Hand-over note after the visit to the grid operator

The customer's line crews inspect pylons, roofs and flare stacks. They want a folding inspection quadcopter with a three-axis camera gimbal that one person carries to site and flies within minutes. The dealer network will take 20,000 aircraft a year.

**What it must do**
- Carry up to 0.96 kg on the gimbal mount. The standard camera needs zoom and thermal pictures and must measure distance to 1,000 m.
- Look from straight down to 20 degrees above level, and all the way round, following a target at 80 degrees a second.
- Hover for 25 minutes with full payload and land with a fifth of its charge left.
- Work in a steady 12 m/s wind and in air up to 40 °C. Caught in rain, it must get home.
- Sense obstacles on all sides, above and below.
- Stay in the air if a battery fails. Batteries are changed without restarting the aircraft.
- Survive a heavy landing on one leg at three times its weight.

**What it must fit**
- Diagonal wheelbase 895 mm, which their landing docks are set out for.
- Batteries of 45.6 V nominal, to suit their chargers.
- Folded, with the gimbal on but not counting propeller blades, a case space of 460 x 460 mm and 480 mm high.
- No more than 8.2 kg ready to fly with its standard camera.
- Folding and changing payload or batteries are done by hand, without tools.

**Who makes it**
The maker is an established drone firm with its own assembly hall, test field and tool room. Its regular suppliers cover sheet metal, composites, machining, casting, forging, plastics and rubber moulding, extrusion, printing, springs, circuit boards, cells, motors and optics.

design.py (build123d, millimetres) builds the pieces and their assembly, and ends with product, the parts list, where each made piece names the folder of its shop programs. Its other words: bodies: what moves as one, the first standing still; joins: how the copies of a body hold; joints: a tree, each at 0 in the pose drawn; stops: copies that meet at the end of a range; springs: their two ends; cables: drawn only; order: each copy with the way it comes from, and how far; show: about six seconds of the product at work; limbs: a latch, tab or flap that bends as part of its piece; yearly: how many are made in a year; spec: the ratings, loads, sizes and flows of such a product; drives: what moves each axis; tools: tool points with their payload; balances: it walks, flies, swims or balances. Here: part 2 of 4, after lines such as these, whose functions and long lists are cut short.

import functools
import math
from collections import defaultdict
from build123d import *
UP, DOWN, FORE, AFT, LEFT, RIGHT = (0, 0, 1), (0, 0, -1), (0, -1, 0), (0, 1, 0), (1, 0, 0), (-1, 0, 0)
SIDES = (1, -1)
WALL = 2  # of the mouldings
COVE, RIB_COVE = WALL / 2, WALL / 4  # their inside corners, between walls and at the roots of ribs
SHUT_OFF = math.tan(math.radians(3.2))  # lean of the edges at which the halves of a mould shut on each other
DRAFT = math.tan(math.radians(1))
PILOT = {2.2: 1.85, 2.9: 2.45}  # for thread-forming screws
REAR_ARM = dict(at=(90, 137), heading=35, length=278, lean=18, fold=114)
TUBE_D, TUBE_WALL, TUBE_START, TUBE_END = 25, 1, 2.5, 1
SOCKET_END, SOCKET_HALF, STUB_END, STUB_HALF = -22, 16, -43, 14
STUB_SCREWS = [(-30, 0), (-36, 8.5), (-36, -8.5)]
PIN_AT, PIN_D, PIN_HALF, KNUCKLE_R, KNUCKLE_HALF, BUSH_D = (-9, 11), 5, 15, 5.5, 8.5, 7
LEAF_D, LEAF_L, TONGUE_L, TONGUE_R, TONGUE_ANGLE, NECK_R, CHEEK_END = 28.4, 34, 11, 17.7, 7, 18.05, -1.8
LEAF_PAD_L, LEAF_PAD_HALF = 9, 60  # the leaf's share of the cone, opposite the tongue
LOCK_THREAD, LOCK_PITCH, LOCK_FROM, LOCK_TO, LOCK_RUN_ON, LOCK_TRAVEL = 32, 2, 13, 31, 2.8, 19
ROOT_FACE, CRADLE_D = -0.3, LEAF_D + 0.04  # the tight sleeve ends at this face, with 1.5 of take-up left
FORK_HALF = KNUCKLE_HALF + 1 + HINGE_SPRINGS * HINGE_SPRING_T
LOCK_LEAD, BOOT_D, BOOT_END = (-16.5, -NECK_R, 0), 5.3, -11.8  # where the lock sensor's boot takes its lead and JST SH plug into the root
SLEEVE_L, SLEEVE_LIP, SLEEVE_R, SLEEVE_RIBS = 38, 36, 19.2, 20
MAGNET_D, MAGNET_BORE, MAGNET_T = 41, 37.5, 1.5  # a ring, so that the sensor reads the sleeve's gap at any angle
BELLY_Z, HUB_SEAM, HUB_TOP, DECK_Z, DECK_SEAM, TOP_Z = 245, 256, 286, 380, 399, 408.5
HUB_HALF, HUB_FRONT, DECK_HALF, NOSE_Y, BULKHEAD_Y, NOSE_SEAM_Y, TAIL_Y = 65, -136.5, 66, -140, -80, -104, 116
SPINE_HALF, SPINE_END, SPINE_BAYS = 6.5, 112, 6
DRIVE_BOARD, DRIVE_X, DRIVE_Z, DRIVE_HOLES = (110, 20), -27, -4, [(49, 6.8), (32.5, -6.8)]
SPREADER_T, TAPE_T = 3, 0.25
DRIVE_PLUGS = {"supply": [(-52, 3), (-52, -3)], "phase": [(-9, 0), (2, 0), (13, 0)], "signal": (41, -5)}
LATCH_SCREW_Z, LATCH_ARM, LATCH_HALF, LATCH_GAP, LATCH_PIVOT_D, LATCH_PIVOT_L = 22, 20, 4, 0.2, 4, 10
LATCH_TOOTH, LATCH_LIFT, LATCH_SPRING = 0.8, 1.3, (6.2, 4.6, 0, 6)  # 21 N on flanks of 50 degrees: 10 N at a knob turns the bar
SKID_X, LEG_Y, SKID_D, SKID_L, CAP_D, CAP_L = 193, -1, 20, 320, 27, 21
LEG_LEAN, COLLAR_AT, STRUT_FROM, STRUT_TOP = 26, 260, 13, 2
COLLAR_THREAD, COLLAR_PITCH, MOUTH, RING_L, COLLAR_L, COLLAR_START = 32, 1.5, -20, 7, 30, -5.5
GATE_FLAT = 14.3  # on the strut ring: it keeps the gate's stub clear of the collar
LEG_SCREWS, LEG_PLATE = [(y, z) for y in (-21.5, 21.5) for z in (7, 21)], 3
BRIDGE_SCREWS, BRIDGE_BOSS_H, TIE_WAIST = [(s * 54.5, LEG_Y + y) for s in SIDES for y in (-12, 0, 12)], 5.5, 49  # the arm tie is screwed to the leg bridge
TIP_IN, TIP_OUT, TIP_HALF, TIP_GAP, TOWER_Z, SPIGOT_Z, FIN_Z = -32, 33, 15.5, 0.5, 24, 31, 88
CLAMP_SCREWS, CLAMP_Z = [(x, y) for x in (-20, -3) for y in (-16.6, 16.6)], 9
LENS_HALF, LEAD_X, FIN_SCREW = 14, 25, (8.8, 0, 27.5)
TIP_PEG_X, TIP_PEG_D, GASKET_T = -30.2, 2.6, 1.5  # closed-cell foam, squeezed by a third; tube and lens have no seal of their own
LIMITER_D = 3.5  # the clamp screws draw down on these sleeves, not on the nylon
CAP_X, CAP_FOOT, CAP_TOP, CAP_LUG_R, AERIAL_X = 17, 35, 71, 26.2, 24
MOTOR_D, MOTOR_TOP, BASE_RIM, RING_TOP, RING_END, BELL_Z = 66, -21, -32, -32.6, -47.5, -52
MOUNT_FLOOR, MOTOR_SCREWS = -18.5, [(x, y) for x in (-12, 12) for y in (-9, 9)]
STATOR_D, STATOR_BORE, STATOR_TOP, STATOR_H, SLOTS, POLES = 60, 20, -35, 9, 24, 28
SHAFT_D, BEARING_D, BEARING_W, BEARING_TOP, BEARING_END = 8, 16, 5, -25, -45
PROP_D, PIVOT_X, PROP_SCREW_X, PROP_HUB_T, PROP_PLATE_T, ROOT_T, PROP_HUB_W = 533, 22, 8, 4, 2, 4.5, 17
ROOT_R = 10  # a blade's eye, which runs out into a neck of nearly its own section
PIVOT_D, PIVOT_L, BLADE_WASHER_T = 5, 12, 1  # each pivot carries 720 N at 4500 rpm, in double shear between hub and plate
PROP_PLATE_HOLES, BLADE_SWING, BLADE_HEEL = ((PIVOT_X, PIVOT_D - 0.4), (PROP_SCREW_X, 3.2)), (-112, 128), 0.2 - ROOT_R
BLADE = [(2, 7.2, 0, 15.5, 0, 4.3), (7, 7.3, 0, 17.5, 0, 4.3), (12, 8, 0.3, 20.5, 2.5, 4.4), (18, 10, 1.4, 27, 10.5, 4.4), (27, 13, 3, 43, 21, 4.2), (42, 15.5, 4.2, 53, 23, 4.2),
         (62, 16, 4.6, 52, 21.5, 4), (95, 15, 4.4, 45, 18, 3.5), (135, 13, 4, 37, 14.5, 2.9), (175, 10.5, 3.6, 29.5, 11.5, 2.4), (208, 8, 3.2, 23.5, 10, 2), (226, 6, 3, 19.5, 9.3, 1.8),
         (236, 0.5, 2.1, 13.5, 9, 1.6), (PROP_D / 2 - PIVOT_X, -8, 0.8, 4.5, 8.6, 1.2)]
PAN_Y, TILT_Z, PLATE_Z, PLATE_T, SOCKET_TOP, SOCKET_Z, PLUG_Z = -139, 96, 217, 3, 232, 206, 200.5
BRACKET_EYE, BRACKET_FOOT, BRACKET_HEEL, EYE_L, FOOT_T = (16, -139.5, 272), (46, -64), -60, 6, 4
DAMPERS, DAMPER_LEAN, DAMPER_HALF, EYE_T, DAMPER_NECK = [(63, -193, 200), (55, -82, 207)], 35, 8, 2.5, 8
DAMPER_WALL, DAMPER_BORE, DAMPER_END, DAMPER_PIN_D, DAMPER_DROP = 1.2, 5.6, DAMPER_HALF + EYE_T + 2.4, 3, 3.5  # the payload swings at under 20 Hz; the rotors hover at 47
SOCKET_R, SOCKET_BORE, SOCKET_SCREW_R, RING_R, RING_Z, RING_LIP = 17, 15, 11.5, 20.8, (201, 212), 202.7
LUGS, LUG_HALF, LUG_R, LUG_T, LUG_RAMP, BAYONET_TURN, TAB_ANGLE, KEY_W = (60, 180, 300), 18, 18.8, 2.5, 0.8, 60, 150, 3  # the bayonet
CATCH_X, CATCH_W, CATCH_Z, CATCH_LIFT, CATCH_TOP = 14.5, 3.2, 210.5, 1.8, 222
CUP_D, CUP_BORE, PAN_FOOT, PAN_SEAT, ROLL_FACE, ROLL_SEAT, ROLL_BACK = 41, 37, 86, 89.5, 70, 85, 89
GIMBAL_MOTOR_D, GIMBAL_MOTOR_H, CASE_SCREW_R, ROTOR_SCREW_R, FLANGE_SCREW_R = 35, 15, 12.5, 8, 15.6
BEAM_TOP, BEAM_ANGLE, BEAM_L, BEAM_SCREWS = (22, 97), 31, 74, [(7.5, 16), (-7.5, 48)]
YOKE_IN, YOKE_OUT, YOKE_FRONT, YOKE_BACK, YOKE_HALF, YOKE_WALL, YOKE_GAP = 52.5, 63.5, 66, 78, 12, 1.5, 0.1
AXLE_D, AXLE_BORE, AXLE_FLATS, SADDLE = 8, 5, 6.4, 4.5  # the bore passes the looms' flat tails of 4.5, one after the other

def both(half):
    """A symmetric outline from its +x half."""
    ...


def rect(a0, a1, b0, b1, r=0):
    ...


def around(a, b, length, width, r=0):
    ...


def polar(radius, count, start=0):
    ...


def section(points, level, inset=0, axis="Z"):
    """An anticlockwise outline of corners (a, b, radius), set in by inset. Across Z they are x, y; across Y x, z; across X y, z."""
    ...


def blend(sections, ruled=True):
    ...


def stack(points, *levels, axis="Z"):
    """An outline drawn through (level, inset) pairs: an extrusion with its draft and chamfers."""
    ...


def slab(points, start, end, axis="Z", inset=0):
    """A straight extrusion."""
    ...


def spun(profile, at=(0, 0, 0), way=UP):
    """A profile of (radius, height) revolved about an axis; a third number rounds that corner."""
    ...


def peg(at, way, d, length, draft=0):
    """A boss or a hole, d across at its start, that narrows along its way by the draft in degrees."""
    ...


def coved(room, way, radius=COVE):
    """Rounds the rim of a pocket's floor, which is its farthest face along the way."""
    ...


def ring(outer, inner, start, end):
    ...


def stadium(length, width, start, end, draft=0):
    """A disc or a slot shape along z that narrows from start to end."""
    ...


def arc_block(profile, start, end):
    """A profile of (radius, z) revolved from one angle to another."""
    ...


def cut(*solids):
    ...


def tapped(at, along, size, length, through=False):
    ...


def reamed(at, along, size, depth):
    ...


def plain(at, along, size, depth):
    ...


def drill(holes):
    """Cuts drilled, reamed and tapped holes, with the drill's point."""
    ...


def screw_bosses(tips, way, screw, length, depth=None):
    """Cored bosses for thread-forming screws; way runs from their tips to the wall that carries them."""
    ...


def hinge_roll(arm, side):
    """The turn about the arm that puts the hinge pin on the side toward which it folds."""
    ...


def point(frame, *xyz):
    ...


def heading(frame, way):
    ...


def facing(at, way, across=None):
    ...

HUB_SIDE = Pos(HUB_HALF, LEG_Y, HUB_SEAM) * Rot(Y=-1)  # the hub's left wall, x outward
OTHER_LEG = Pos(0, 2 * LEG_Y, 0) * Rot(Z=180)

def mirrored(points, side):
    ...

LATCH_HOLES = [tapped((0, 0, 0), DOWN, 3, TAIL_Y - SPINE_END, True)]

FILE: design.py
def make_latch_plate(cast=False):
    thick = TAIL_Y - SPINE_END
    with BuildPart() as plate:
        add(stack(around(0, 0, 2 * SPINE_HALF, 56, 3), (-thick, 0), (0, 0.2)))
        cut(*[spun([(0, -5), (1.5, -5), (1.7, -2.5), (2.9, -2.5), (3.25, 1), (0, 1)], (0, s * LATCH_SCREW_Z, 0)) for s in SIDES])
        # The bar turns a quarter between these two posts
        add([Rot(Z=turn) * stack(rect(LATCH_HALF - 0.03, SPINE_HALF - 0.3, -10, 0.03 - LATCH_HALF, 0.4), (-0.5, 0), (3.5, 0.14)) for turn in (0, 180)])
        # Shut or open, its spring holds it down beside two teeth, over which it must climb
        add(spun([(2.3, -0.5), (LATCH_HALF, -0.5), (LATCH_HALF - 0.05, LATCH_GAP), (2.35, LATCH_GAP)]))
        tooth = lambda z: section(rect(LATCH_HALF + (z - LATCH_GAP) * 0.84, SPINE_HALF - 0.3 - 0.05 * z, LATCH_HALF + (z - LATCH_GAP) * 0.84, 9 - 0.05 * z), z)
        add([Rot(Z=turn) * blend([tooth(-0.2), tooth(LATCH_GAP + LATCH_TOOTH)]) for turn in (0, 180)])
        if not cast:
            drill(LATCH_HOLES)
    return plate.part


def make_latch_bar():
    seat, stop = (LATCH_PIVOT_L - LATCH_GAP - under for under in (LATCH_SPRING[3], LATCH_LIFT))
    with BuildPart() as bar:
        add(stack(around(0, 0, 2 * LATCH_ARM, 2 * LATCH_HALF), (0, 0), (8, 0.3)))
        add([spun([(0, 0), (r, 0), (r - 0.2, h - 1), (r - 1.2, h), (0, h)], (x, 0, 0)) for x, r, h in ((0, 5.4, 12), (LATCH_ARM, 6, 9), (-LATCH_ARM, 6, 9))])
        cut(*[peg((s * LATCH_ARM, 0, 0), UP, 8, 7, 1) for s in SIDES], *[stack(around(s * 10.5, 0, 8, 4, 1), (0, 0), (6, 0.15)) for s in SIDES])
        cut(spun([(0, 0), (2.14, 0), (2.1, seat), (3.16, seat), (3.21, stop), (3.7, stop), (3.8, 13), (0, 13)]))
    return bar.part


# ---------------------------------------------------------------- legs

LEG = Pos(SKID_X, LEG_Y, CAP_D / 2) * Rot(Y=-LEG_LEAN)  # the left leg, z up its strut
LEG_TOP = LEG * Pos(Z=COLLAR_AT)
SOCKET_BACK = LEG_TOP.inverse() * HUB_SIDE
LEG_SOCKET_HOLES = [plain(point(SOCKET_BACK, LEG_PLATE, y, z), heading(SOCKET_BACK, RIGHT), 3.4, 5) for y, z in LEG_SCREWS]
BRIDGE_W, BRIDGE_H, BRIDGE_T, TIE_W, TIE_H = 60, 26, 4.8, 5.5, 2.6
BRIDGE_HOLES = [tapped(point(turn * HUB_SIDE, -WALL, y, z), heading(turn * HUB_SIDE, RIGHT), 3, BRIDGE_T, True) for turn in (Location(), OTHER_LEG) for y, z in LEG_SCREWS]
BRIDGE_HOLES += [tapped((x, y, HUB_SEAM), UP, 3, BRIDGE_BOSS_H, True) for x, y in BRIDGE_SCREWS]
HOOD_Z = 7


def leg_hood(wall=0):
    outline = [(-30, -17.4), (16.4, -16.2, 15.5), (16.4, 16.2, 15.5), (-30, 17.4)]
    return stack(outline, (HOOD_Z, wall), (25, wall + 0.1), (31 - 0.3 * wall, wall + 1.3), (36 - 0.6 * wall, 0.8 * wall + 4), (40 - wall, 0.4 * wall + 9))


def leg_keys(play=0):
    return [stack(around(0, s * 14.5, 5 + play, 6), (MOUTH - 1, 0), (MOUTH + 2 + play, 0.2)) for s in SIDES]


def make_leg_socket(cast=False):
    r, bore = COLLAR_THREAD / 2, TUBE_D / 2 + 0.05
    above = Pos(Z=HOOD_Z + 2) * Rot(Y=-2.5) * slab(around(0, 0, 90, 90), 0, 60)
    with BuildPart() as socket:
        add(leg_hood())
        add(SOCKET_BACK * blend([section(rect(-26, 26, 0.5, 29.5, 4), 0, 0, "X"), section(rect(-25.94, 25.94, 2.5, 29, 4), LEG_PLATE, 0, "X")]))
        if cast:
            barrel = [(bore - 0.9, STRUT_TOP), (bore - 0.25, MOUTH), (r + 0.25, MOUTH), (r + 0.6, 0)]
        else:
            barrel = [(bore, STRUT_TOP), (bore, MOUTH + 0.5), (bore + 0.5, MOUTH), (r - 1, MOUTH), (r, MOUTH + 1), (r, -5), (r - 1.1, -2.5), (r - 1.1, 0)]
        add(spun([(0, HOOD_Z - 1), (10.2, HOOD_Z - 1), (10.8, STRUT_TOP), *barrel, (r + 1.2, 0), (r + 1.4, HOOD_Z), (r - 0.3, HOOD_Z), (r - 0.5, HOOD_Z + 2), (0, HOOD_Z + 3)]))
        cut(leg_hood(2.4) & above, *leg_keys(0.2))
        cut(SOCKET_BACK * slab(around(0, 0, 120, 120), -60, 0, "X"))  # flat with the hub's wall, so that the belly cover comes off past it
        if cast:
            cut(stack(rect(-30, -r, -20, 20), (MOUTH - 1, -0.13), (1, 0.08)))  # the flat runs out along the thread's stock
        else:
            drill(LEG_SOCKET_HOLES)
    return socket.part


def make_leg_bridge(cast=False):
    """Takes the screws of both leg sockets and ties them across the hub, so that a landing doesn't bend its walls; it also joins those walls to the arm tie."""
    span, foot = 2 * (HUB_HALF - WALL), HUB_SEAM
    with BuildPart() as bridge:
        add(stack(around(0, LEG_Y, span, BRIDGE_W, 1.5), (foot, 0), (foot + BRIDGE_H, BRIDGE_H * DRAFT)))
        cut(stack(around(0, LEG_Y, span - 2 * BRIDGE_T, 2 * BRIDGE_W), (foot + TIE_H, 2), (foot + TIE_H + 2, 0), (foot + BRIDGE_H + 1, -0.4)))
        cut(stack(around(0, LEG_Y, span - 2 * BRIDGE_T - 5, BRIDGE_W - 2 * TIE_W, 6), (foot - 1, 0.15), (foot + TIE_H + 1, 0)))
        add([stack(around(x + math.copysign(2, x), y, 11, 7, 3.3), (foot, 0), (foot + BRIDGE_BOSS_H, 0.15)) for x, y in BRIDGE_SCREWS])
        if not cast:
            drill(BRIDGE_HOLES)
    return bridge.part


def make_strut_ring():
    with BuildPart() as stop:
        add(spun([(12.55, MOUTH - RING_L), (15, MOUTH - RING_L), (14.85, MOUTH + 2), (12.65, MOUTH + 2)]))
        cut(slab(around(0, 0, 40, 40), MOUTH, 0).cut(*leg_keys()))
        cut(stack(rect(GATE_FLAT, 20, -8, 8), (MOUTH - RING_L, 0), (MOUTH, -RING_L * DRAFT)))
    return stop.part


def make_leg_collar(cast=False):
    r, core, lip = COLLAR_THREAD / 2, (COLLAR_THREAD - COLLAR_PITCH) / 2, MOUTH - RING_L
    bore = [(core - 0.15, COLLAR_START), (core - 0.4, lip)] if cast else [(r, COLLAR_START), (r, MOUTH - 1), (core, MOUTH - 1), (core, lip)]
    with BuildPart() as collar:
        add(spun([(12.8, lip), (12.7, -COLLAR_L), (16, -COLLAR_L), (17.8, 2 - COLLAR_L), (18.3, -0.5), (r + 0.3, -0.5), (r + 0.2, COLLAR_START), *bore]))
        add([Rot(Z=a) * stack(around(18.4, 0, 3.6, 3.4, 1), (-0.5, 0), (3 - COLLAR_L, 0.4)) for a in (55, 125, 235, 305)])  # finger ribs
    return collar.part


TEE_HALF, TEE_TOP = 22, 36


def tee_wall(thick=1.4):
    return peg((0, -TEE_HALF, 0), AFT, SKID_D + 2 * thick, 2 * TEE_HALF)


def make_skid_tee():
    with BuildPart() as tee:
        add(spun([(0, -TEE_HALF), (11.6, -TEE_HALF), (12.3, -8), (12.3, 8), (11.6, TEE_HALF), (0, TEE_HALF)], way=AFT))
        add(spun([(0, 0), (11.8, 0), (14.6, STRUT_FROM - 2), (14.4, TEE_TOP), (0, TEE_TOP)]))
        add(stack(both([(TEE_HALF - 1, 5), (TEE_HALF - 1, 11.5), (13.8, 24)]), (-1.8, 0.8), (0, 0), (1.8, 0.8), axis="X"))  # gussets
        cut(spun([(0, -TEE_HALF), (10.3, -TEE_HALF), (10.08, 0), (10.3, TEE_HALF), (0, TEE_HALF)], way=AFT))
        cut(spun([(0, 6.5), (11, 6.5), (11.4, STRUT_FROM), (12.58, STRUT_FROM), (12.81, TEE_TOP), (0, TEE_TOP)]) - tee_wall())
    return tee.part


def make_skid_cap():
    r = CAP_D / 2
    grooves = [p for z in (-6.5, -2.5) for p in ((r, z - 0.7), (r - 0.6, z - 0.3), (r - 0.6, z + 0.3), (r, z + 0.7))]
    with BuildPart() as cap:
        add(spun([(0, 0), (SKID_D / 2 - 0.3, 0), (SKID_D / 2 - 0.3, 4 - CAP_L), (r - 1.6, 4 - CAP_L), (r, -10), *grooves, (r, 1), (r - 1.2, 2.8), (r - 5, 3.7), (0, 4)]))
    return cap.part


# ---------------------------------------------------------------- arm hinges

def tongue_radius(x):
    """The cone on which the lock sleeve wedges; 0.1 on its diameter moves the sleeve by 0.4."""
    return TONGUE_R - x * math.tan(math.radians(TONGUE_ANGLE))


def root_cone():
    return spun([(0, SOCKET_END - 1), (13, SOCKET_END - 1), (13.2, SOCKET_END), (NECK_R, SOCKET_END + 0.6), (NECK_R, PIN_AT[0]), *[(tongue_radius(x), x) for x in (CHEEK_END, TONGUE_L - 0.5)],
                 (tongue_radius(TONGUE_L) - 0.5, TONGUE_L), (0, TONGUE_L)], way=LEFT)


def root_holes(roll):
    turn = Rot(X=roll)
    return [reamed(point(turn, *PIN_AT, PIN_HALF), heading(turn, DOWN), PIN_D, 2 * PIN_HALF + 2), plain(point(turn, *LOCK_LEAD), heading(turn, AFT), BOOT_D + 0.2, 5.5),
            *[tapped((x, y, s * STUB_HALF), (0, 0, -s), 3, 5, True) for x, y in STUB_SCREWS for s in SIDES]]

def hinge_root(roll, cast=False):
    px, py = PIN_AT
    with BuildPart() as neck:
        add(root_cone())
        add(stack(rect(-20, 12, -14.4, 14.4), (SOCKET_END - 2, 0.3), (px, 0), (TONGUE_L + 1, 0.4), axis="X"), mode=Mode.INTERSECT)
        add(stack(both([(3, -14.6), (13, -14.6, 2.5), (13.4, 0), (13, 14.6, 2.5), (3, 14.6)])[:5], (SOCKET_END - 1, 3.4), (SOCKET_END, 3.2), (SOCKET_END + 0.6, 0.3), (px, 0), (CHEEK_END - 0.1, 0.2), axis="X"))
        add(spun([(0, -PIN_HALF), (KNUCKLE_R - 0.4, 0.2 - PIN_HALF), (KNUCKLE_R, 0), (KNUCKLE_R - 0.4, PIN_HALF - 0.2), (0, PIN_HALF)], (px, py, 0)))
        cut(peg((ROOT_FACE, 0, 0), LEFT, CRADLE_D - 0.7, 14, -0.6) if cast else peg((ROOT_FACE, 0, 0), LEFT, CRADLE_D, 14))
        cut(peg((ROOT_FACE, -2.4, 0), LEFT, 24, 14, -0.6))  # the bored tongue is relieved in the middle, so that the leaf wedges above and below
        cut(stack(rect(-6, 30, -30, 30), (ROOT_FACE, 0), (TONGUE_L + 1, -0.5), axis="X"))
        cut(stack(rect(-13, 8, -11, 11, 9), (0, 0), (SOCKET_END - 2, 0.8), axis="X"))
        cut(stack(rect(3, 30, -FORK_HALF, FORK_HALF), (px - KNUCKLE_R - 1, 0.03), (0, -0.13), axis="X"))
    stub = both([(12.9, -STUB_HALF, 1.5), (13.4, 0), (12.9, STUB_HALF, 1.5)])
    with BuildPart() as root:
        add(stack(stub, (STUB_END, 0.5), (STUB_END + 0.5, 0), (SOCKET_END + 1, 0), (SOCKET_END + 1.8, 5), axis="X"))
        add(neck.part.rotate(Axis.X, roll))
        cut(stack(around(0, 0, 22.6, 19, 1.5), (STUB_END - 1, 0), (SOCKET_END - 2.5, 0.6), axis="X"))
        cut(Rot(X=roll) * stack(rect(-13, 8, -11, 11, 9), (SOCKET_END + 3, 0.6), (SOCKET_END - 0.5, 0.7), axis="X"))
        cut(Rot(X=roll) * peg((SOCKET_END, -1, 0), RIGHT, 15, 4, 4))
        if not cast:
            drill(root_holes(roll))
    return root.part


def make_front_hinge_root(cast=False):
    return hinge_root(0, cast)


def make_left_hinge_root(cast=False):
    return hinge_root(hinge_roll(REAR_ARM, 1), cast)


def make_right_hinge_root(cast=False):
    return hinge_root(hinge_roll(REAR_ARM, -1), cast)


LEAF_HOLES = [reamed((*PIN_AT, KNUCKLE_HALF), DOWN, BUSH_D, 2 * KNUCKLE_HALF + 2)]


def make_hinge_leaf(cast=False):
    (px, py), r, body, bore = PIN_AT, LOCK_THREAD / 2, LEAF_D / 2, TUBE_D / 2 + 0.1
    if cast:
        barrel = [(body, LOCK_FROM - 0.2), (r + 0.4, LOCK_FROM + 2), (r + 0.4, LOCK_TO), (body + 0.8, LOCK_TO + 1.6), (body + 0.8, LEAF_L), (bore - 0.25, LEAF_L), (bore - 0.95, TUBE_START)]
    else:
        barrel = [(body, LOCK_FROM - 0.2), (r, LOCK_FROM + 1.6), (r, LOCK_TO - 0.6), (body + 0.2, LOCK_TO + 1), (body + 0.2, LEAF_L), (bore + 0.4, LEAF_L), (bore, LEAF_L - 0.4), (bore, TUBE_START)]
    knuckle = [(px - KNUCKLE_R, py - KNUCKLE_R, 5.3), (1.5, py - KNUCKLE_R), (1.5, 12.6), (-1, 12.6), (px + 3.5, py + KNUCKLE_R, 4), (px - KNUCKLE_R, py + KNUCKLE_R, 5.3)]
    pad = [(body - 1, 0.2), *[(tongue_radius(x - ROOT_FACE), x) for x in (0.6, LEAF_PAD_L)], (body - 1, LEAF_PAD_L + 2)]
    with BuildPart() as leaf:
        add(spun([(0, -0.25), (body - 0.4, 0.1), (body, 0.5), *barrel, (0, TUBE_START)], way=LEFT))
        add(stack(knuckle, (-KNUCKLE_HALF, 0.2), (0, 0), (KNUCKLE_HALF, 0.2)))
        add(facing((0, 0, 0), LEFT, AFT) * arc_block(pad, -LEAF_PAD_HALF, LEAF_PAD_HALF))
        cut(peg((TUBE_START + 0.5, -2.5, 0), RIGHT, 15, 3.5, 3))
        if cast:
            cut(spun([(0, -KNUCKLE_HALF), (3.15, -KNUCKLE_HALF), (2.95, 0), (3.15, KNUCKLE_HALF), (0, KNUCKLE_HALF)], (px, py, 0)))
        else:
            drill(LEAF_HOLES)
    return leaf.part


PIN_HOLES = [tapped((0, 0, s * PIN_HALF), (0, 0, -s), 3, 6.5) for s in SIDES]
PIN_R = PIN_D / 2 - 0.02


def make_hinge_pin():
    with BuildPart() as pin:
        Cylinder(PIN_R, 2 * PIN_HALF)
        chamfer(pin.edges().filter_by(GeomType.CIRCLE), 0.3)
        drill(PIN_HOLES)
    return pin.part


def make_lock_sleeve(cast=False):
    r, core = LOCK_THREAD / 2, (LOCK_THREAD - LOCK_PITCH) / 2
    thread = [(core - 0.38, SLEEVE_LIP), (core - 0.15, LOCK_FROM)] if cast else [(core, SLEEVE_LIP), (core, LOCK_TO + LOCK_RUN_ON), (r, LOCK_TO + LOCK_RUN_ON), (r, LOCK_FROM)]
    with BuildPart() as sleeve:
        add(spun([(tongue_radius(0), 0), (MAGNET_BORE / 2 - 0.08, 0), (MAGNET_BORE / 2 - 0.05, MAGNET_T), (SLEEVE_R + 1.5, MAGNET_T), (SLEEVE_R + 1.4, 3), (SLEEVE_R, 3),
                  (SLEEVE_R - 0.5, SLEEVE_L - 4), (SLEEVE_R - 2.5, SLEEVE_L),
                  (TUBE_D / 2 + 0.35, SLEEVE_L), (TUBE_D / 2 + 0.25, SLEEVE_L - 1.2), (TUBE_D / 2 + 0.3, SLEEVE_LIP), *thread, (tongue_radius(LOCK_FROM), LOCK_FROM)]))
        add([Rot(Z=360 * k / SLEEVE_RIBS) * stack(around(SLEEVE_R - 0.2, 0, 3, 2.8, 0.8), (2, 0), (SLEEVE_L - 6, 0.35)) for k in range(SLEEVE_RIBS)])
        cut(*[Rot(Z=60 * k) * stack(around(15, 0, 8, 4), (SLEEVE_L - 0.8, 0.1), (SLEEVE_L + 1, 0)) for k in range(6)])  # notches in its end
    return sleeve.part


# ---------------------------------------------------------------- arm tips

TIP = rect(TIP_IN, TIP_OUT, -TIP_HALF, TIP_HALF, 5)
LENS, LENS_ROOM = (both([(6.5, -LENS_HALF, r), (7, 0), (6.5, LENS_HALF, r)]) for r in (2, 3))
SPREADER_Z = DRIVE_Z - TAPE_T - SPREADER_T
MOUNT_HOLES = [*[tapped((x, y, -TIP_GAP), DOWN, 2.5, 7.5) for x, y in CLAMP_SCREWS], *[tapped((DRIVE_X + x, y, SPREADER_Z), DOWN, 2, 6) for x, y in DRIVE_HOLES]]
SADDLES = [(TIP_IN - 1, TIP_IN + 3.5), (TUBE_END - 3.5, TUBE_END)]  # where the tube is gripped
MOUNT_SADDLES = [*SADDLES, (-22, -18)]  # it is bonded on these


def mount_body(wall=0):
    cup = stack(TIP, (MOTOR_TOP + 1.25 * wall, 0.38 + 1.16 * wall), (bool(wall) - TIP_GAP, wall - 0.03 * bool(wall)))
    return cup - slab([(-40, -30), (-13 + 1.4 * wall, -30), (-27 + 0.4 * wall, -16 + wall), (-40, -16 + wall)], -20, 20, "Y")


def make_motor_mount(cast=False):
    with BuildPart() as mount:
        add(mount_body())
        add([spun([(0, -12), (2, -12), (2.9, -11), (3.2, -TIP_GAP), (0, -TIP_GAP)], (x, y, 0)) for x, y in CLAMP_SCREWS])
        cut(mount_body(WALL).cut(*[stack(rect(a, b, -20, 20), (-20, -0.3), (2, 0.4)) for a, b in MOUNT_SADDLES]))
        add([peg((DRIVE_X + x, y, SPREADER_Z), DOWN, 5.2, SPREADER_Z - MOUNT_FLOOR + 0.5, -2.5) for x, y in DRIVE_HOLES])
        cut(peg((TIP_IN - 1, 0, 0), LEFT, TUBE_D + 0.06, TUBE_END - TIP_IN + 1.5), slab(LENS, TIP_OUT - 3.5, TIP_OUT + 1, "X", -0.1))
        cut(*[peg((x, y, MOUNT_FLOOR + 0.2), DOWN, d, 3, 3) for x, y, d in [(*at, 3.6) for at in MOTOR_SCREWS] + [(LEAD_X, 0, 7.1)]])
        if not cast:
            drill(MOUNT_HOLES)
    return mount.part


GASKET_LUGS = [corner for x, y in reversed(CLAMP_SCREWS) if y > 0 for corner in ((x + 3.2, TIP_HALF, 0), (x + 3.2, y + 3.2, 3), (x - 3.2, y + 3.2, 3), (x - 3.2, TIP_HALF, 0))]
GASKET = [(TIP_IN + 0.5, TUBE_D / 2, 0), (TIP_OUT - 2.6, TUBE_D / 2, 2), (TIP_OUT - 2.6, 7, 0), (TIP_OUT, 7, 0), (TIP_OUT, TIP_HALF, 5), *GASKET_LUGS, (TIP_IN + 0.5, TIP_HALF, 2.8)]


def make_tip_gasket():
    with BuildPart() as gasket:
        add(slab(GASKET, 0, GASKET_T))
        with Locations(*[(x, y) for x, y in CLAMP_SCREWS if y > 0]):
            Hole(LIMITER_D / 2)
    return gasket.part


SPREADER = [(-48, -8, 2), (29, -8, 1.5), (29.5, -12, 1.5), (54, -12, 2), (54, 12, 2), (29.5, 12, 1.5), (29, 8, 1.5), (-48, 8, 2)]
SPREADER_HOLES = [*[(x, y, 3) for x, y in DRIVE_HOLES], *[(x, y, 5) for x, y in DRIVE_PLUGS["phase"]]]


def spreader(thickness):
    with BuildPart() as plate:
        add(slab(SPREADER, 0, thickness))
        for x, y, d in SPREADER_HOLES:
            with Locations((x, y)):
                Hole(d / 2)
    return plate.part


def make_heat_spreader():
    """Carries the drive board inside the tube, and leads its bridge's heat to the motor mount."""
    return spreader(SPREADER_T)


def fin_section(z, inset=0):
    """The tower of the tip cover and the fin that carries it on."""
    t = (z - TOWER_Z) / (FIN_Z - TOWER_Z)
    return section(rect(8 + 8 * t, 31.8 - t, -13.5 + 4 * t, 13.5 - 4 * t, 4.5), z, inset)


def tip_tower(wall=0):
    return blend([section(rect(1, TIP_OUT, -TIP_HALF, TIP_HALF, 5), TIP_GAP - 0.3 * bool(wall), wall), fin_section(TOWER_Z - wall, wall)])


def tip_arch(wall=0):
    arch = lambda x, z, half: section(rect(x + wall, 14, wall - half, half - wall, 4), z)
    return blend([arch(TIP_IN, TIP_GAP - 0.3 * bool(wall), TIP_HALF - 0.3), arch(TIP_IN + 0.2, 8 - 0.3 * wall, 14.5), arch(TIP_IN + 0.4, 15.5 - wall, 9.5 + 0.4 * wall)])


def make_tip_cover():
    with BuildPart() as cover:
        add([tip_tower(), tip_arch()])
        add(blend([fin_section(TOWER_Z - 0.5, 1.6), fin_section(SPIGOT_Z, 1.6)]))  # spigot for the antenna
        add([peg((x, y, TIP_GAP), UP, 6.4, CLAMP_Z - TIP_GAP, 1) for x, y in CLAMP_SCREWS])
        cut(tip_arch(WALL).cut(*[stack(rect(a, b, -20, 20), (-1, 0.3), (16, 0)) for a, b in SADDLES]))
        cut(tip_tower(WALL), stack(rect(TIP_IN + 5, -6, -5.5, 5.5, 2), (14.7, 0.2), (16, 0)))  # with the recess on its back
        cut(stack(rect(14.5, 28.5, -9.8, 9.8, 1.5), (TOWER_Z - 3, 0), (SPIGOT_Z - 1.8, 0.3)))
        cut(peg((TIP_IN - 1, 0, 0), LEFT, TUBE_D, TUBE_END - TIP_IN + 1.5), slab(LENS, TIP_OUT - 4, TIP_OUT + 1, "X", -0.1))
        add(peg((TIP_PEG_X, 0, TUBE_D / 2 + 0.5), DOWN, TIP_PEG_D, 2, 1.5))
        cut(*[spun([(0, 0), (LIMITER_D / 2 + 0.02, 0), (LIMITER_D / 2 + 0.11, CLAMP_Z), (2.5, CLAMP_Z), (2.7, 20), (0, 20)], (x, y, 0)) for x, y in CLAMP_SCREWS])
        cut(slab(around(AERIAL_X, 0, 1.4, 12.2), SPIGOT_Z - 3, SPIGOT_Z + 1), peg((CAP_X + 2, 0, SPIGOT_Z + 1), DOWN, 4, 4), peg(FIN_SCREW, LEFT, PILOT[2.2], 6.7, 0.55))
    return cover.part


def antenna_screw_hole():
    return spun([(0, -4), (2.4, -4), (2.3, 0), (1.2, 0), (1.2, 2), (0, 2)], FIN_SCREW, LEFT)


def make_antenna_fin():
    with BuildPart() as fin:
        add(blend([fin_section(TOWER_Z), fin_section(FIN_Z - 1.2), fin_section(FIN_Z, 1.2)]))
        cut(blend([fin_section(TOWER_Z - 1, 1.55), fin_section(FIN_Z - WALL, 1.55)]), antenna_screw_hole())
    return fin.part


CAP_LUGS = [(CAP_X + x, y) for x, y in polar(CAP_LUG_R, 4, 45)]


def make_antenna_base():
    under = CAP_FOOT - WALL
    with BuildPart() as base:
        add(stack(rect(8, 31.8, -13.5, 13.5, 4.5), (TOWER_Z, 0), (under + 0.5, -0.2)))
        add(spun([(0, under), (24.6, under), (25.8, CAP_FOOT), (23.1, CAP_FOOT), (22.9, CAP_FOOT + 2), (21.4, CAP_FOOT + 2), (21.3, CAP_FOOT), (0, CAP_FOOT)], (CAP_X, 0, 0)))
        fillet(base.faces().filter_by(Axis.Z).sort_by(Axis.Z)[1].inner_wires()[0].edges(), COVE)
        add([peg((x, y, CAP_FOOT), DOWN, 5.4, WALL, 2) for x, y in CAP_LUGS])
        cut(coved(blend([fin_section(TOWER_Z - 1, 1.55), fin_section(under - 0.2, 1.55)]), UP), antenna_screw_hole())
        cut(peg((CAP_X + 2, 0, CAP_FOOT + 1), DOWN, 4, 4), *[peg((x, y, CAP_FOOT + 0.5), DOWN, 2.4, 3) for x, y in CAP_LUGS])
    return base.part


def make_antenna_cap():
    with BuildPart() as cap:
        add(spun([(0, CAP_FOOT), (25.8, CAP_FOOT), (25.6, CAP_FOOT + 5), (24.5, CAP_FOOT + 5.6), (21.6, CAP_TOP - 2), (20.2, CAP_TOP - 0.5), (0, CAP_TOP)], (CAP_X, 0, 0)))
        add([peg((x, y, CAP_FOOT), UP, 5.4, 7, 2) for x, y in CAP_LUGS])
        cut(spun([(0, CAP_FOOT), (23.2, CAP_FOOT), (19.9, CAP_TOP - 2.3, COVE), (0, CAP_TOP - 1.8)], (CAP_X, 0, 0)), *[peg((x, y, CAP_FOOT), UP, PILOT[2.2], 5.5, 0.55) for x, y in CAP_LUGS])
    return cap.part


def make_lamp_lens():
    with BuildPart() as lens:
        add(stack(LENS, (TIP_OUT - 3, 0), (TIP_OUT + 0.4, 0.06), (TIP_OUT + 1.2, 0.8), axis="X"))
        add(stack(LENS, (TIP_OUT - 4.2, -1.2), (TIP_OUT - 2.9, -1.15), axis="X"))
        cut(coved(stack(LENS_ROOM, (TIP_OUT - 5, 1.5), (TIP_OUT - 0.4, 1.7), axis="X"), LEFT))
    return lens.part


# ---------------------------------------------------------------- motors and propellers

BASE_HOLES = [tapped((x, y, MOTOR_TOP), DOWN, 3, 5.5, True) for x, y in MOTOR_SCREWS]
BELL_HOLES = [tapped((s * PROP_SCREW_X, 0, BELL_Z), UP, 3, 6, True) for s in SIDES]
SHAFT_TOP, SHAFT_END, BELL_BORE, RING_BORE = BEARING_TOP - 0.3, BELL_Z - 3.5, SHAFT_D - 0.04, MOTOR_D - 3
BEARING_SEAT, SLIDING_SEAT, PRELOAD_T, SHAFT_WASHER = BEARING_D - 0.012, BEARING_D + 0.02, 0.6, (10.6, 4.1, 0, 1.2)  # M7 below and G7 above, for 688 bearings
LAND = (BEARING_END + BEARING_W, BEARING_TOP - BEARING_W - PRELOAD_T)  # the bearings go in from both ends, against this land
SHAFT_HOLE = tapped((0, 0, SHAFT_TOP), DOWN, 4, 8.5)


def sector(inner, outer, count, spoke):
    """The window between two of count spokes."""
    half = lambda r: r * math.tan(math.pi / count) - spoke / 2
    return [(inner, -half(inner), 1.5), (outer * 0.94, -half(outer * 0.94), 1.5), (outer, 0, 20), (outer * 0.94, half(outer * 0.94), 1.5), (inner, half(inner), 1.5)]


def make_motor_base(cast=False):
    r, seat, bore, slide = MOTOR_D / 2, STATOR_BORE / 2 - 0.02, BEARING_SEAT / 2, SLIDING_SEAT / 2
    land = [(7.1, LAND[0]), (6.7, LAND[1])]
    if cast:
        tube = [(seat + 0.6, STATOR_TOP), (seat + 0.3, BEARING_END), (bore - 0.3, BEARING_END), (bore - 0.5, LAND[0]), *land, (bore - 0.7, LAND[1]), (bore - 0.3, MOTOR_TOP)]
    else:
        tube = [(seat, STATOR_TOP), (seat, BEARING_END + 0.4), (seat - 0.4, BEARING_END), (bore + 0.3, BEARING_END), (bore, BEARING_END + 0.3), (bore, LAND[0]), *land,
                (slide, LAND[1]), (slide, MOTOR_TOP - 0.3), (slide + 0.3, MOTOR_TOP)]
    with BuildPart() as base:
        add(spun([(20, MOTOR_TOP), (r - 1.2, -25.2), (r - 0.2, -26.5), (r, BASE_RIM), (r - 1.8, BASE_RIM), (r - 2.2, -27.2), (19, -23.2), (18.6, -26.5),
                  (11.8, -26.5), (11.3, STATOR_TOP), *tube]))
        cut(*[Rot(Z=45 * k) * stack(sector(20.5, 29.5, 8, 4), (MOTOR_TOP + 0.5, -0.2), (-28, 0.25)) for k in range(8)])
        if not cast:
            drill(BASE_HOLES)
    return base.part


def make_motor_bell(cast=False):
    r, spigot = MOTOR_D / 2, RING_BORE / 2 - 0.02
    rim = [(spigot + 0.4, RING_END), (spigot + 0.3, BEARING_END)] if cast else [(spigot, RING_END), (spigot, BEARING_END - 0.3), (spigot - 0.3, BEARING_END)]
    bore = [(3.6, BEARING_END), (3.2, BELL_Z)] if cast else [(BELL_BORE / 2, BEARING_END), (BELL_BORE / 2, BELL_Z)]
    with BuildPart() as bell:
        add(spun([(r - 2, BELL_Z), (r - 0.15, BELL_Z + 1.6), (r, RING_END), *rim, (29.9, BEARING_END), (29.5, BELL_Z + 2.2), (11.6, BELL_Z + 2.2), (11.3, BELL_Z + 6),
                  (5.2, BELL_Z + 6), (5.1, BEARING_END), *bore]))
        cut(*[Rot(Z=60 * k) * stack(sector(13.5, 27.5, 6, 6), (BELL_Z - 0.5, 0.2), (BELL_Z + 2.7, 0)) for k in range(6)])
        if not cast:
            drill(BELL_HOLES)
    return bell.part


def tube(outer, inner, start, end):
    with BuildPart() as part:
        with BuildSketch(Plane.XY.offset(start)):
            Circle(outer / 2)
            Circle(inner / 2, mode=Mode.SUBTRACT)
        extrude(amount=end - start)
    return part.part


RING_GROOVES, RING_GROOVE_W, RING_GROOVE_D = (RING_END + 1.6, RING_END + 3.1), 0.6, MOTOR_D - 0.5


def make_rotor_ring():
    with BuildPart() as rotor:
        add(tube(MOTOR_D, RING_BORE, RING_END, RING_TOP))
        cut(*[ring(MOTOR_D + 1, RING_GROOVE_D, z - RING_GROOVE_W, z) for z in RING_GROOVES])
    return rotor.part


SHAFT_SPACER = (10.6, SHAFT_D + 0.1, LAND[0], BEARING_TOP - BEARING_W)  # the shaft's screw clamps the inner rings through it, and not through the balls


def make_shaft_washer():
    return tube(*SHAFT_WASHER)


def make_shaft_spacer():
    return tube(*SHAFT_SPACER)


def make_motor_shaft():
    with BuildPart() as shaft:
        with BuildSketch(Plane.XY.offset(SHAFT_END)):
            Circle(SHAFT_D / 2)
        extrude(amount=SHAFT_TOP - SHAFT_END)
        chamfer(shaft.edges().filter_by(GeomType.CIRCLE), 0.3)
        drill([SHAFT_HOLE])
    return shaft.part


PROP_HUB_L, PROP_POST = 2 * PIVOT_X + PROP_HUB_W, PIVOT_L - PROP_PLATE_T
PROP_PLATE_REAMED = [reamed((s * PIVOT_X, 0, 0), UP, PIVOT_D, PROP_PLATE_T + 2) for s in SIDES]
PROP_HUB_HOLES = [*[reamed((s * PIVOT_X, 0, -PROP_HUB_T), UP, PIVOT_D, PROP_HUB_T + 2) for s in SIDES],
                  *[plain((s * PROP_SCREW_X, 0, 0), DOWN, 3.2, PROP_POST + 1) for s in SIDES], plain((0, 0, 0), DOWN, SHAFT_D + 0.2, PROP_HUB_T + 0.5)]


def make_propeller_hub(cast=False):
    with BuildPart() as hub:
        add(stadium(PROP_HUB_L, PROP_HUB_W, 0, -PROP_HUB_T, 3))
        add([peg((s * PROP_SCREW_X, 0, -PROP_POST), UP, 5.8, PROP_POST - 1, -2.5) for s in SIDES])
        if not cast:
            drill(PROP_HUB_HOLES)
    return hub.part


def make_propeller_plate():
    with BuildPart() as plate:
        with BuildSketch():
            RectangleRounded(PROP_HUB_L, PROP_HUB_W, 8)
            for x, d in PROP_PLATE_HOLES:
                with Locations((x, 0), (-x, 0)):
                    Circle(d / 2, mode=Mode.SUBTRACT)
            Circle(3, mode=Mode.SUBTRACT)
        extrude(amount=PROP_PLATE_T)
        drill(PROP_PLATE_REAMED)
    return plate.part


def blade_point(row, hand, along, side):
    """A point of a blade section: along the chord from 0 to 1, on its back (1), its camber line (0) or its face (-1)."""
    x, nose_y, nose_z, chord, angle, thick = row
    edge = 0.85 + 3.5 * max(0, 1 - x / 20)  # the edges end in a land
    swell = 2.6 * math.sqrt(along) * (1 - along) * min(1, along / 0.1 + 0.2)
    high = 0.16 * chord * along * (1 - along) * min(1, angle / 9) + side * (edge + (thick - edge) * swell) / 2
    c, s = math.cos(math.radians(angle)), math.sin(math.radians(angle))
    return Vector(x, hand * (nose_y - along * chord * c), nose_z - along * chord * s + high)


def blade(hand):
    sections = []
    for row in BLADE:
        steps = (0.01, 0.08, 0.2, 0.35, 0.55, 0.78, 0.99)
        back, face = ([blade_point(row, hand, along, side) for along in steps] for side in SIDES)
        nose, tail = blade_point(row, hand, 0, 0), blade_point(row, hand, 1, 0)
        sections.append(Wire([Edge.make_line(nose, back[0]), Edge.make_spline(back, parameters=steps), Edge.make_line(back[-1], tail),
                              Edge.make_line(tail, face[-1]), Edge.make_spline(face, parameters=steps), Edge.make_line(face[0], nose)]))
    with BuildPart() as part:
        add(blend(sections, ruled=False))
        add(spun([(0, -ROOT_T / 2), (ROOT_R - 0.1, -ROOT_T / 2), (ROOT_R, 0), (ROOT_R - 0.1, ROOT_T / 2), (0, ROOT_T / 2)]).rotate(Axis.Z, 170))
        cut(peg((0, 0, -ROOT_T / 2), UP, PIVOT_D + 0.3, ROOT_T, 0.6), slab(rect(BLADE_HEEL - 2, BLADE_HEEL, -4, 4), -3, 3))
    return part.part


def make_anticlockwise_blade():
    return blade(1)


def make_clockwise_blade():
    return blade(-1)


# ---------------------------------------------------------------- gimbal mount

def damper_frame(centre, side):
    return Pos(side * centre[0], *centre[1:]) * Rot(Y=side * DAMPER_LEAN)


def strut(a, b, width, height, lands=(4, 4), to_eye=False):
    """A cast bar from a to b, drafted both ways from its middle; height is measured upright."""
    a, b = Vector(a), Vector(b)
    along = Vector(b.X - a.X, b.Y - a.Y).normalized()
    across, lean = Vector(UP).cross(along), to_eye * math.copysign(math.tan(math.radians(DAMPER_LEAN)), -b.X)
    shape = [(width / 2, 0), (width / 2 - 0.3, height / 2), (0.3 - width / 2, height / 2), (-width / 2, 0), (0.3 - width / 2, -height / 2), (width / 2 - 0.3, -height / 2)]
    stations = [(a, -0.2, 0), (a, lands[0], 0), (b, -lands[1], lean), (b, 0.2, lean)]  # each end lies in the plane of its knot or eye
    return blend([Wire.make_polygon([end + off + (0, 0, v + slope * off.X) for u, v in shape for off in [along * run + across * u]]) for end, run, slope in stations])


def knot(at, d, height):
    return spun([(0, -height / 2), (d / 2 - 0.5, -height / 2), (d / 2, 0), (d / 2 - 0.5, height / 2), (0, height / 2)], at)


def damper_eye(centre, side, end):
    """The leaning eye that holds a damper's upper (1) or lower (-1) neck; its rim is drafted about the upright."""
    middle = damper_frame(centre, side) * Pos(Z=end * (DAMPER_HALF + EYE_T / 2))
    rise = EYE_T / 2 / math.cos(math.radians(DAMPER_LEAN))
    return blend([Pos(Z=z) * middle * Wire.make_circle(r) for z, r in ((-rise, 7.8), (0, 8), (rise, 7.8))])


def eye_edge(centre, end, angle):
    """Where a bar meets the rim of a left eye."""
    return point(damper_frame(centre, 1), *polar(7, 1, angle)[0], end * (DAMPER_HALF + EYE_T / 2))


def eye_holes(end):
    return [plain(point(place, 0, 0, end * (DAMPER_HALF + EYE_T)), heading(place, (0, 0, -end)), DAMPER_NECK, EYE_T + 0.5) for place in (damper_frame(c, s) for c in DAMPERS for s in SIDES)]


def flip(at, side):
    return (side * at[0], *at[1:])


# The left half of each frame: bars as (from, to, width, height, lands, ends at an eye), and the knots where they meet
BROW_KNOT, CROSS_KNOT, WAIST_KNOT, REAR_KNOT = (21, -143.5, 271), (45, -168, 235), (39, -124, 239), (44, -98, 235)
BRACKET_BARS = [(BROW_KNOT, CROSS_KNOT, 4, 7, (3.2, 6.6)), (CROSS_KNOT, eye_edge(DAMPERS[0], 1, 135), 4, 5.4, (4, 1.6), True), (CROSS_KNOT, WAIST_KNOT, 3.6, 5, (7, 4)),
                (WAIST_KNOT, REAR_KNOT, 3.6, 4.8), (REAR_KNOT, eye_edge(DAMPERS[1], 1, 220), 4, 6, (5.8, 1.6), True),
                (REAR_KNOT, (BRACKET_FOOT[0], BRACKET_FOOT[1] - 3.4, BELLY_Z - FOOT_T / 2), 4, 3.6, (6, 2))]
BRACKET_TIES = [(BROW_KNOT, 3.6, 4), (CROSS_KNOT, 5, 4), (WAIST_KNOT, 4, 4)]
BRACKET_KNOTS = [(BROW_KNOT, 5.4, 7.4), (CROSS_KNOT, 7, 9), (WAIST_KNOT, 6, 5.6), (REAR_KNOT, 6.4, 6.6)]
PLATE_KNEES, KNEE_H = [(31, -165, PLATE_Z + PLATE_T / 2), (27, -112, PLATE_Z + PLATE_T / 2)], 4.6
PLATE_BARS = [((14, PAN_Y - 12, PLATE_KNEES[0][2]), PLATE_KNEES[0], 7, 2.8), ((13, PAN_Y + 13, PLATE_KNEES[1][2]), PLATE_KNEES[1], 7, 2.8),
              (PLATE_KNEES[0], eye_edge(DAMPERS[0], -1, 138), 6, 4, (4.6, 1.6), True), (PLATE_KNEES[1], eye_edge(DAMPERS[1], -1, 228), 6, 4, (4.6, 1.6), True)]
SOCKET_SCREWS = [(x, PAN_Y + y) for x, y in polar(SOCKET_SCREW_R, 3, 30)]
CAP_SCREWS = [(x, PAN_Y + y) for x, y in polar(SOCKET_SCREW_R, 3, 90)[1:]]
BRACKET_HOLES = [*eye_holes(1), *[plain((s * BRACKET_EYE[0], BRACKET_EYE[1] - EYE_L, BRACKET_EYE[2]), AFT, 3.4, EYE_L + 1) for s in SIDES],
                 *[plain((s * BRACKET_FOOT[0], BRACKET_FOOT[1], BELLY_Z), DOWN, 3.2, FOOT_T + 1) for s in SIDES]]
PLATE_HOLES = [*eye_holes(-1), *[tapped((x, y, PLATE_Z), UP, 3, 2 * PLATE_T, True) for x, y in SOCKET_SCREWS], *[plain((x, y, PLATE_Z), UP, 2.4, PLATE_T + 1) for x, y in CAP_SCREWS],
               plain((CATCH_X, PAN_Y, PLATE_Z), UP, CATCH_W, PLATE_T + 1)]


def make_gimbal_bracket(cast=False):
    with BuildPart() as bracket:
        add([strut(at, flip(at, -1), width, height) for at, width, height in BRACKET_TIES])
        for s in SIDES:
            add([knot(flip(at, s), d, height) for at, d, height in BRACKET_KNOTS])
            add([damper_eye(centre, s, 1) for centre in DAMPERS])
            add(knot((s * BRACKET_FOOT[0], BRACKET_FOOT[1], BELLY_Z - FOOT_T / 2), 9.4, FOOT_T) - slab(rect(-60, 60, BRACKET_HEEL, 0), PLATE_Z, HUB_TOP))
            add(spun([(0, 0), (1.8, 0), (4.5, 0.15), (4.5, EYE_L - 0.15), (1.8, EYE_L), (0, EYE_L)], flip(BRACKET_EYE, s), FORE))
            for a, b, *sizes in BRACKET_BARS:
                add(strut(flip(a, s), flip(b, s), *sizes))
        if not cast:
            drill(BRACKET_HOLES)
    return bracket.part


def make_damper_plate(cast=False):
    with BuildPart() as plate:
        add(knot((0, PAN_Y, PLATE_Z + PLATE_T / 2), 43, PLATE_T))
        add([peg((x, y, PLATE_Z + 1), UP, 6, 2 * PLATE_T - 1, 2) for x, y in SOCKET_SCREWS])
        skirt = spun([(LUG_R, PLATE_Z + 1), (LUG_R + 0.3, RING_Z[1] + 0.4), (RING_R - 0.2, RING_Z[1] + 0.4), (RING_R, PLATE_Z + 1)])
        add(Pos(Y=PAN_Y) * (skirt - stack(around(RING_R, 0, 8, CATCH_W + 0.6), (RING_Z[1], -0.25), (PLATE_Z + 2, 0))))
        for s in SIDES:
            add([knot(flip(at, s), 8.2, KNEE_H) for at in PLATE_KNEES])
            add([damper_eye(centre, s, -1) for centre in DAMPERS])
            for a, b, *sizes in PLATE_BARS:
                add(strut(flip(a, s), flip(b, s), *sizes))
        cut(spun([(0, -1), (8.3, -1), (8, PLATE_T / 2), (8.3, PLATE_T + 1), (0, PLATE_T + 1)], (0, PAN_Y, PLATE_Z)))
        if not cast:
            drill(PLATE_HOLES)
    return plate.part

def make_damper():
    neck, top, bore = DAMPER_NECK / 2, DAMPER_HALF + EYE_T, DAMPER_BORE / 2
    with BuildPart() as damper:
        with BuildSketch(Plane.XZ):
            with BuildLine():
                ThreePointArc((5, -DAMPER_HALF), (7.8, 0), (5, DAMPER_HALF))
                ThreePointArc((4.4, DAMPER_WALL - DAMPER_HALF), (7.8 - DAMPER_WALL, 0), (4.4, DAMPER_HALF - DAMPER_WALL))
                for s in SIDES:
                    Polyline(*[(r, s * z) for r, z in ((5, DAMPER_HALF), (neck, DAMPER_HALF), (neck, top), (5.6, top), (5.6, top + 1.4), (4.2, DAMPER_END), (bore, DAMPER_END),
                                                       (bore, DAMPER_HALF - DAMPER_WALL), (4.4, DAMPER_HALF - DAMPER_WALL))])
            make_face()
        revolve(axis=Axis.Z)
    return damper.part


def make_damper_pin():
    """Sticks in a damper's upper neck and hangs free in the lower; its flange and its clip are wider than the eyes, and catch the payload."""
    r, plug, end = DAMPER_PIN_D / 2, DAMPER_BORE / 2 + 0.1, -2 * DAMPER_END - DAMPER_DROP - 2.5
    with BuildPart() as pin:
        add(spun([(0, end), (r - 0.4, end), (r, end + 0.6), (r + 0.24, -6), (plug - 0.05, -4.5), (plug, 0), (6, 0), (5.9, 1.4), (2.4, 1.4), (2.25, 8), (1.1, 8), (0.95, -3), (0, -3)]))
    return pin.part


def make_socket_cap():
    high = SOCKET_TOP - PLATE_Z - PLATE_T
    with BuildPart() as cap:
        add(spun([(0, high), (18, high), (19.2, high - 1.2), (19.5, 0), (17.7, 0), (17.4, high - 1.8, COVE), (0, high - 1.8)]))
        screw_bosses([(x, y - PAN_Y, 0) for x, y in CAP_SCREWS], UP, 2.2, high - 1.8, 9)
        add(stack(rect(CATCH_X - 2.9, 18.5, -2.9, 2.9, 1), (0, 0), (high - 1.3, -0.15)))  # guides the catch and seats its spring
        cut(peg((CATCH_X, 0, 0), UP, CATCH_W + 0.1, high - 1.8, 0.55))
        cut(stack(around(0, 18.5, 5.4, 6), (-1, 0), (7.5, 0.2)))  # notch for the payload lead
    return cap.part


PLUG_FLANGE, PLUG_FLOOR, PLUG_TOP, LUG_Z, CEILING = SOCKET_Z - 2.5, PLUG_Z + 2.5, SOCKET_Z + 4, SOCKET_Z + LUG_T, PLATE_Z - 2
PLUG_SCREWS = polar(ROTOR_SCREW_R + 1.5, 3, 90)
PLUG_HOLES = [plain((x, y, PLUG_Z), UP, 2.2, 3.5) for x, y in PLUG_SCREWS]
SOCKET_HOLES = [plain((x, y - PAN_Y, PLATE_Z), DOWN, d, 3) for screws, d in ((SOCKET_SCREWS, 3.2), (CAP_SCREWS, 2.4)) for x, y in screws]
CATCH_SPRING = (2.9, 2.3, 0, SOCKET_TOP - 1.8 - CATCH_TOP)


def catch_slot():
    return stack(rect(CATCH_X - 1.8, 30, -CATCH_W / 2, CATCH_W / 2), (CATCH_Z, -0.1), (PLATE_Z + 1, -0.3))


def make_payload_socket(cast=False):
    lug = [(SOCKET_R - 1, SOCKET_Z), (LUG_R, SOCKET_Z), (LUG_R - 0.1, LUG_Z), (SOCKET_R - 1, LUG_Z)]
    ramp = Rot(Z=LUG_HALF) * slab([(-4, LUG_Z), (1, LUG_Z - 1.25 * LUG_RAMP), (1, LUG_Z + 1), (-4, LUG_Z + 1)], 10, 25, "X")
    with BuildPart() as socket:
        add(spun([(SOCKET_BORE + 0.5, SOCKET_Z), (SOCKET_R, SOCKET_Z), (SOCKET_R - 0.25, PLATE_Z), (7, PLATE_Z), (7.1, CEILING), (SOCKET_BORE - 0.25, CEILING), (SOCKET_BORE + 0.05, SOCKET_Z + 0.5)]))
        add([Rot(Z=a) * (arc_block(lug, -LUG_HALF, LUG_HALF) - ramp) for a in LUGS])
        # Unless its slot has found this key, the plug stands 4 too low, and the ring's lugs can't turn
        add(stack(around(1 - SOCKET_BORE, 0, 3.4, KEY_W), (SOCKET_Z, 0.15), (CEILING + 0.5, 0)))
        cut(catch_slot())
        if not cast:
            drill(SOCKET_HOLES)
    return socket.part


def lug_windows():
    """Through these the die forms the undersides of the ring's lugs; they flare away from the lugs."""
    foot = RING_Z[0] - 1
    flare = (LUG_Z - foot) * SHUT_OFF
    window = arc_block([(SOCKET_R + 0.1 - flare, foot), (LUG_R + 0.45, foot), (LUG_R + 0.3, LUG_Z), (SOCKET_R + 0.1, LUG_Z)], -LUG_HALF - 3, LUG_HALF + 3)
    ends = [Rot(Z=s * LUG_HALF) * slab(mirrored([(flare, foot), (4, foot), (4, LUG_Z), (0, LUG_Z)], s), 10, 25, "X") for s in SIDES]
    return [Rot(Z=a) * window.cut(*ends) for a in LUGS]


def make_lock_ring():
    (foot, top), bore = RING_Z, LUG_R + 0.15
    lug = [(SOCKET_R + 0.1, LUG_Z), (RING_R - 1, LUG_Z), (RING_R - 1, top), (SOCKET_R + 0.7, top), (SOCKET_R + 0.2, top - 0.5)]
    stop = [(SOCKET_R + 0.1, RING_LIP - 0.5), (RING_R - 1, RING_LIP - 0.5), (RING_R - 1, SOCKET_Z - 0.4), (SOCKET_R + 0.2, SOCKET_Z - 0.4)]
    with BuildPart() as lock:
        add(spun([(SOCKET_BORE + 0.2, foot), (RING_R + 0.1, foot), (RING_R - 0.1, top), (bore + 0.2, top), (bore, RING_LIP), (SOCKET_BORE + 0.25, RING_LIP)]))
        add([Rot(Z=15 * k) * stack(around(RING_R - 0.1, 0, 1.6, 2.4), (foot, 0), (top - 4, 0.2)) for k in range(24)])  # finger ribs
        add([arc_block(lug, a - LUG_HALF, a + LUG_HALF) for a in LUGS])
        add([arc_block(stop, a, a + 6) for a in (TAB_ANGLE + 4, TAB_ANGLE - BAYONET_TURN - 10)])  # the plug's tab runs between these, so the open ring aims the plug
        cut(*lug_windows(), catch_slot())
    return lock.part


def make_payload_plug(cast=False):
    r, half = SOCKET_BORE - 0.05, KEY_W / 2
    with BuildPart() as plug:
        add(spun([(5, PLUG_Z), (r, PLUG_Z), (r + 0.1, PLUG_FLANGE), (SOCKET_R - 0.1, PLUG_FLANGE), (SOCKET_R - 0.2, SOCKET_Z), (r, SOCKET_Z), (r - 0.12, PLUG_TOP - 0.5), (r - 0.6, PLUG_TOP),
                  (12.7, PLUG_TOP), (12.3, PLUG_FLOOR), (5.1, PLUG_FLOOR)]))
        add(arc_block([(r, PLUG_FLANGE), (LUG_R - 0.1, PLUG_FLANGE), (LUG_R - 0.2, SOCKET_Z - 0.4), (r, SOCKET_Z - 0.4)], TAB_ANGLE - 4, TAB_ANGLE + 4))
        cut(slab(both([(half - 0.1, SOCKET_Z - 0.3), (half, PLUG_TOP - 1), (half + 1, PLUG_TOP + 0.1)]), -SOCKET_R - 1, -11, "X"))
        if not cast:
            drill(PLUG_HOLES)
    return plug.part


def make_payload_catch():
    """The ring's rim lifts it, and it falls into the ring's notch when the bayonet is shut; a thumb lifts it again."""
    high = PLATE_Z - CATCH_LIFT - CATCH_Z
    with BuildPart() as catch:
        add(stack(rect(-1.6, RING_R + 2 - CATCH_X, -CATCH_W / 2, CATCH_W / 2), (0, 0), (high, 0.06)))
        add(stack(around(RING_R + 2.2 - CATCH_X, 0, 2.4, 8, 1), (0, 0), (high, 0.06)))
        add(peg((0, 0, high - 1), UP, CATCH_W - 0.25, CATCH_TOP - CATCH_Z - high + 1, 0.55))
    return catch.part


# ---------------------------------------------------------------- gimbal and camera

BEAM = Pos(0, *BEAM_TOP) * Rot(X=-BEAM_ANGLE)  # the pan arm's sloping top, y down the slope
BEAM_UNDER = [(15, PAN_FOOT + 0.5), (21, PAN_FOOT + 0.5), (73, 55)]
PAN_SCREWS, ROLL_SCREWS, ROLL_LEAD = polar(CASE_SCREW_R, 3, 30), polar(CASE_SCREW_R, 3, 30), (0, 79.5, 23)
PAN_ARM_HOLES = [*[tapped(point(BEAM, x, y, 0), heading(BEAM, DOWN), 2, 4.2) for x, y in BEAM_SCREWS], *[plain((x, y, PAN_SEAT), DOWN, 2.7, 3) for x, y in PAN_SCREWS],
                 *[plain((x, ROLL_SEAT, z), AFT, 2.7, 3.5) for x, z in ROLL_SCREWS], plain(ROLL_LEAD, DOWN, AXLE_BORE + 1, 6)]


def beam_channel(grow=0):
    floor = [(12, PAN_SEAT + 0.5), (20, PAN_SEAT + 0.5), (75, 56.5), (75.8, 23), (83, 23), (84.4, 110), (12, 110)]
    return slab(floor, -20, 20, "X", -grow) & stack(rect(-10, 10, 0, 100), (20, -grow), (112, -1.7 - grow))


def make_pan_arm(cast=False):
    r, rim = CUP_D / 2, PAN_SEAT + GIMBAL_MOTOR_H - 0.3
    end = point(BEAM, 0, BEAM_L + 1, 0)[1:]
    with BuildPart() as arm:
        add(slab([*BEAM_UNDER, (73, 10), (end[0] + 1.2, 10), end, BEAM_TOP, (15, BEAM_TOP[1])], -20, 20, "X"))
        add(stack(rect(-14.5, 14.5, 0, 100), (5, 0), (105, 1.4)), mode=Mode.INTERSECT)
        add(spun([(0, PAN_FOOT), (r - 1, PAN_FOOT), (r + 0.2, PAN_FOOT + 1.2), (r - 0.2, rim), (0, rim)]))
        add(spun([(0, ROLL_FACE), (r + 0.2, ROLL_FACE), (r + 0.2, ROLL_BACK - 1.2), (r - 1.2, ROLL_BACK), (0, ROLL_BACK)], way=AFT))
        cut(peg((0, 0, PAN_SEAT), UP, CUP_BORE - 1, 16, -2.2), peg((0, ROLL_SEAT, 0), FORE, CUP_BORE - 1, 16, -2.2))
        cut(beam_channel().cut(*[peg(Vector(point(BEAM, x * 1.15, y, -2.5)) + (0, 0, 10), DOWN, 7, 24, -1.5) for x, y in BEAM_SCREWS]))
        cut(*[peg((x, y, PAN_FOOT + 1.5), DOWN, 5.2, 2, -5) for x, y in PAN_SCREWS], *[peg((x, ROLL_SEAT + 2, z), AFT, 5.2, 3, -5) for x, z in ROLL_SCREWS])
        if not cast:
            drill(PAN_ARM_HOLES)
    return arm.part


def make_pan_arm_cover():
    with BuildPart() as cover:
        add(stack(rect(-13.2, 13.2, 0, BEAM_L, 2), (0, 0), (0.9, 0.02), (1.5, 0.6)))
        with Locations(*BEAM_SCREWS):
            Hole(1.1)
    return cover.part


YOKE = both([(YOKE_IN - 10, YOKE_FRONT, 4), (YOKE_IN, YOKE_FRONT - 2, 2), (YOKE_IN, -2), (YOKE_OUT, -2), (YOKE_OUT, YOKE_FRONT, 6), (48, YOKE_BACK, 6)])
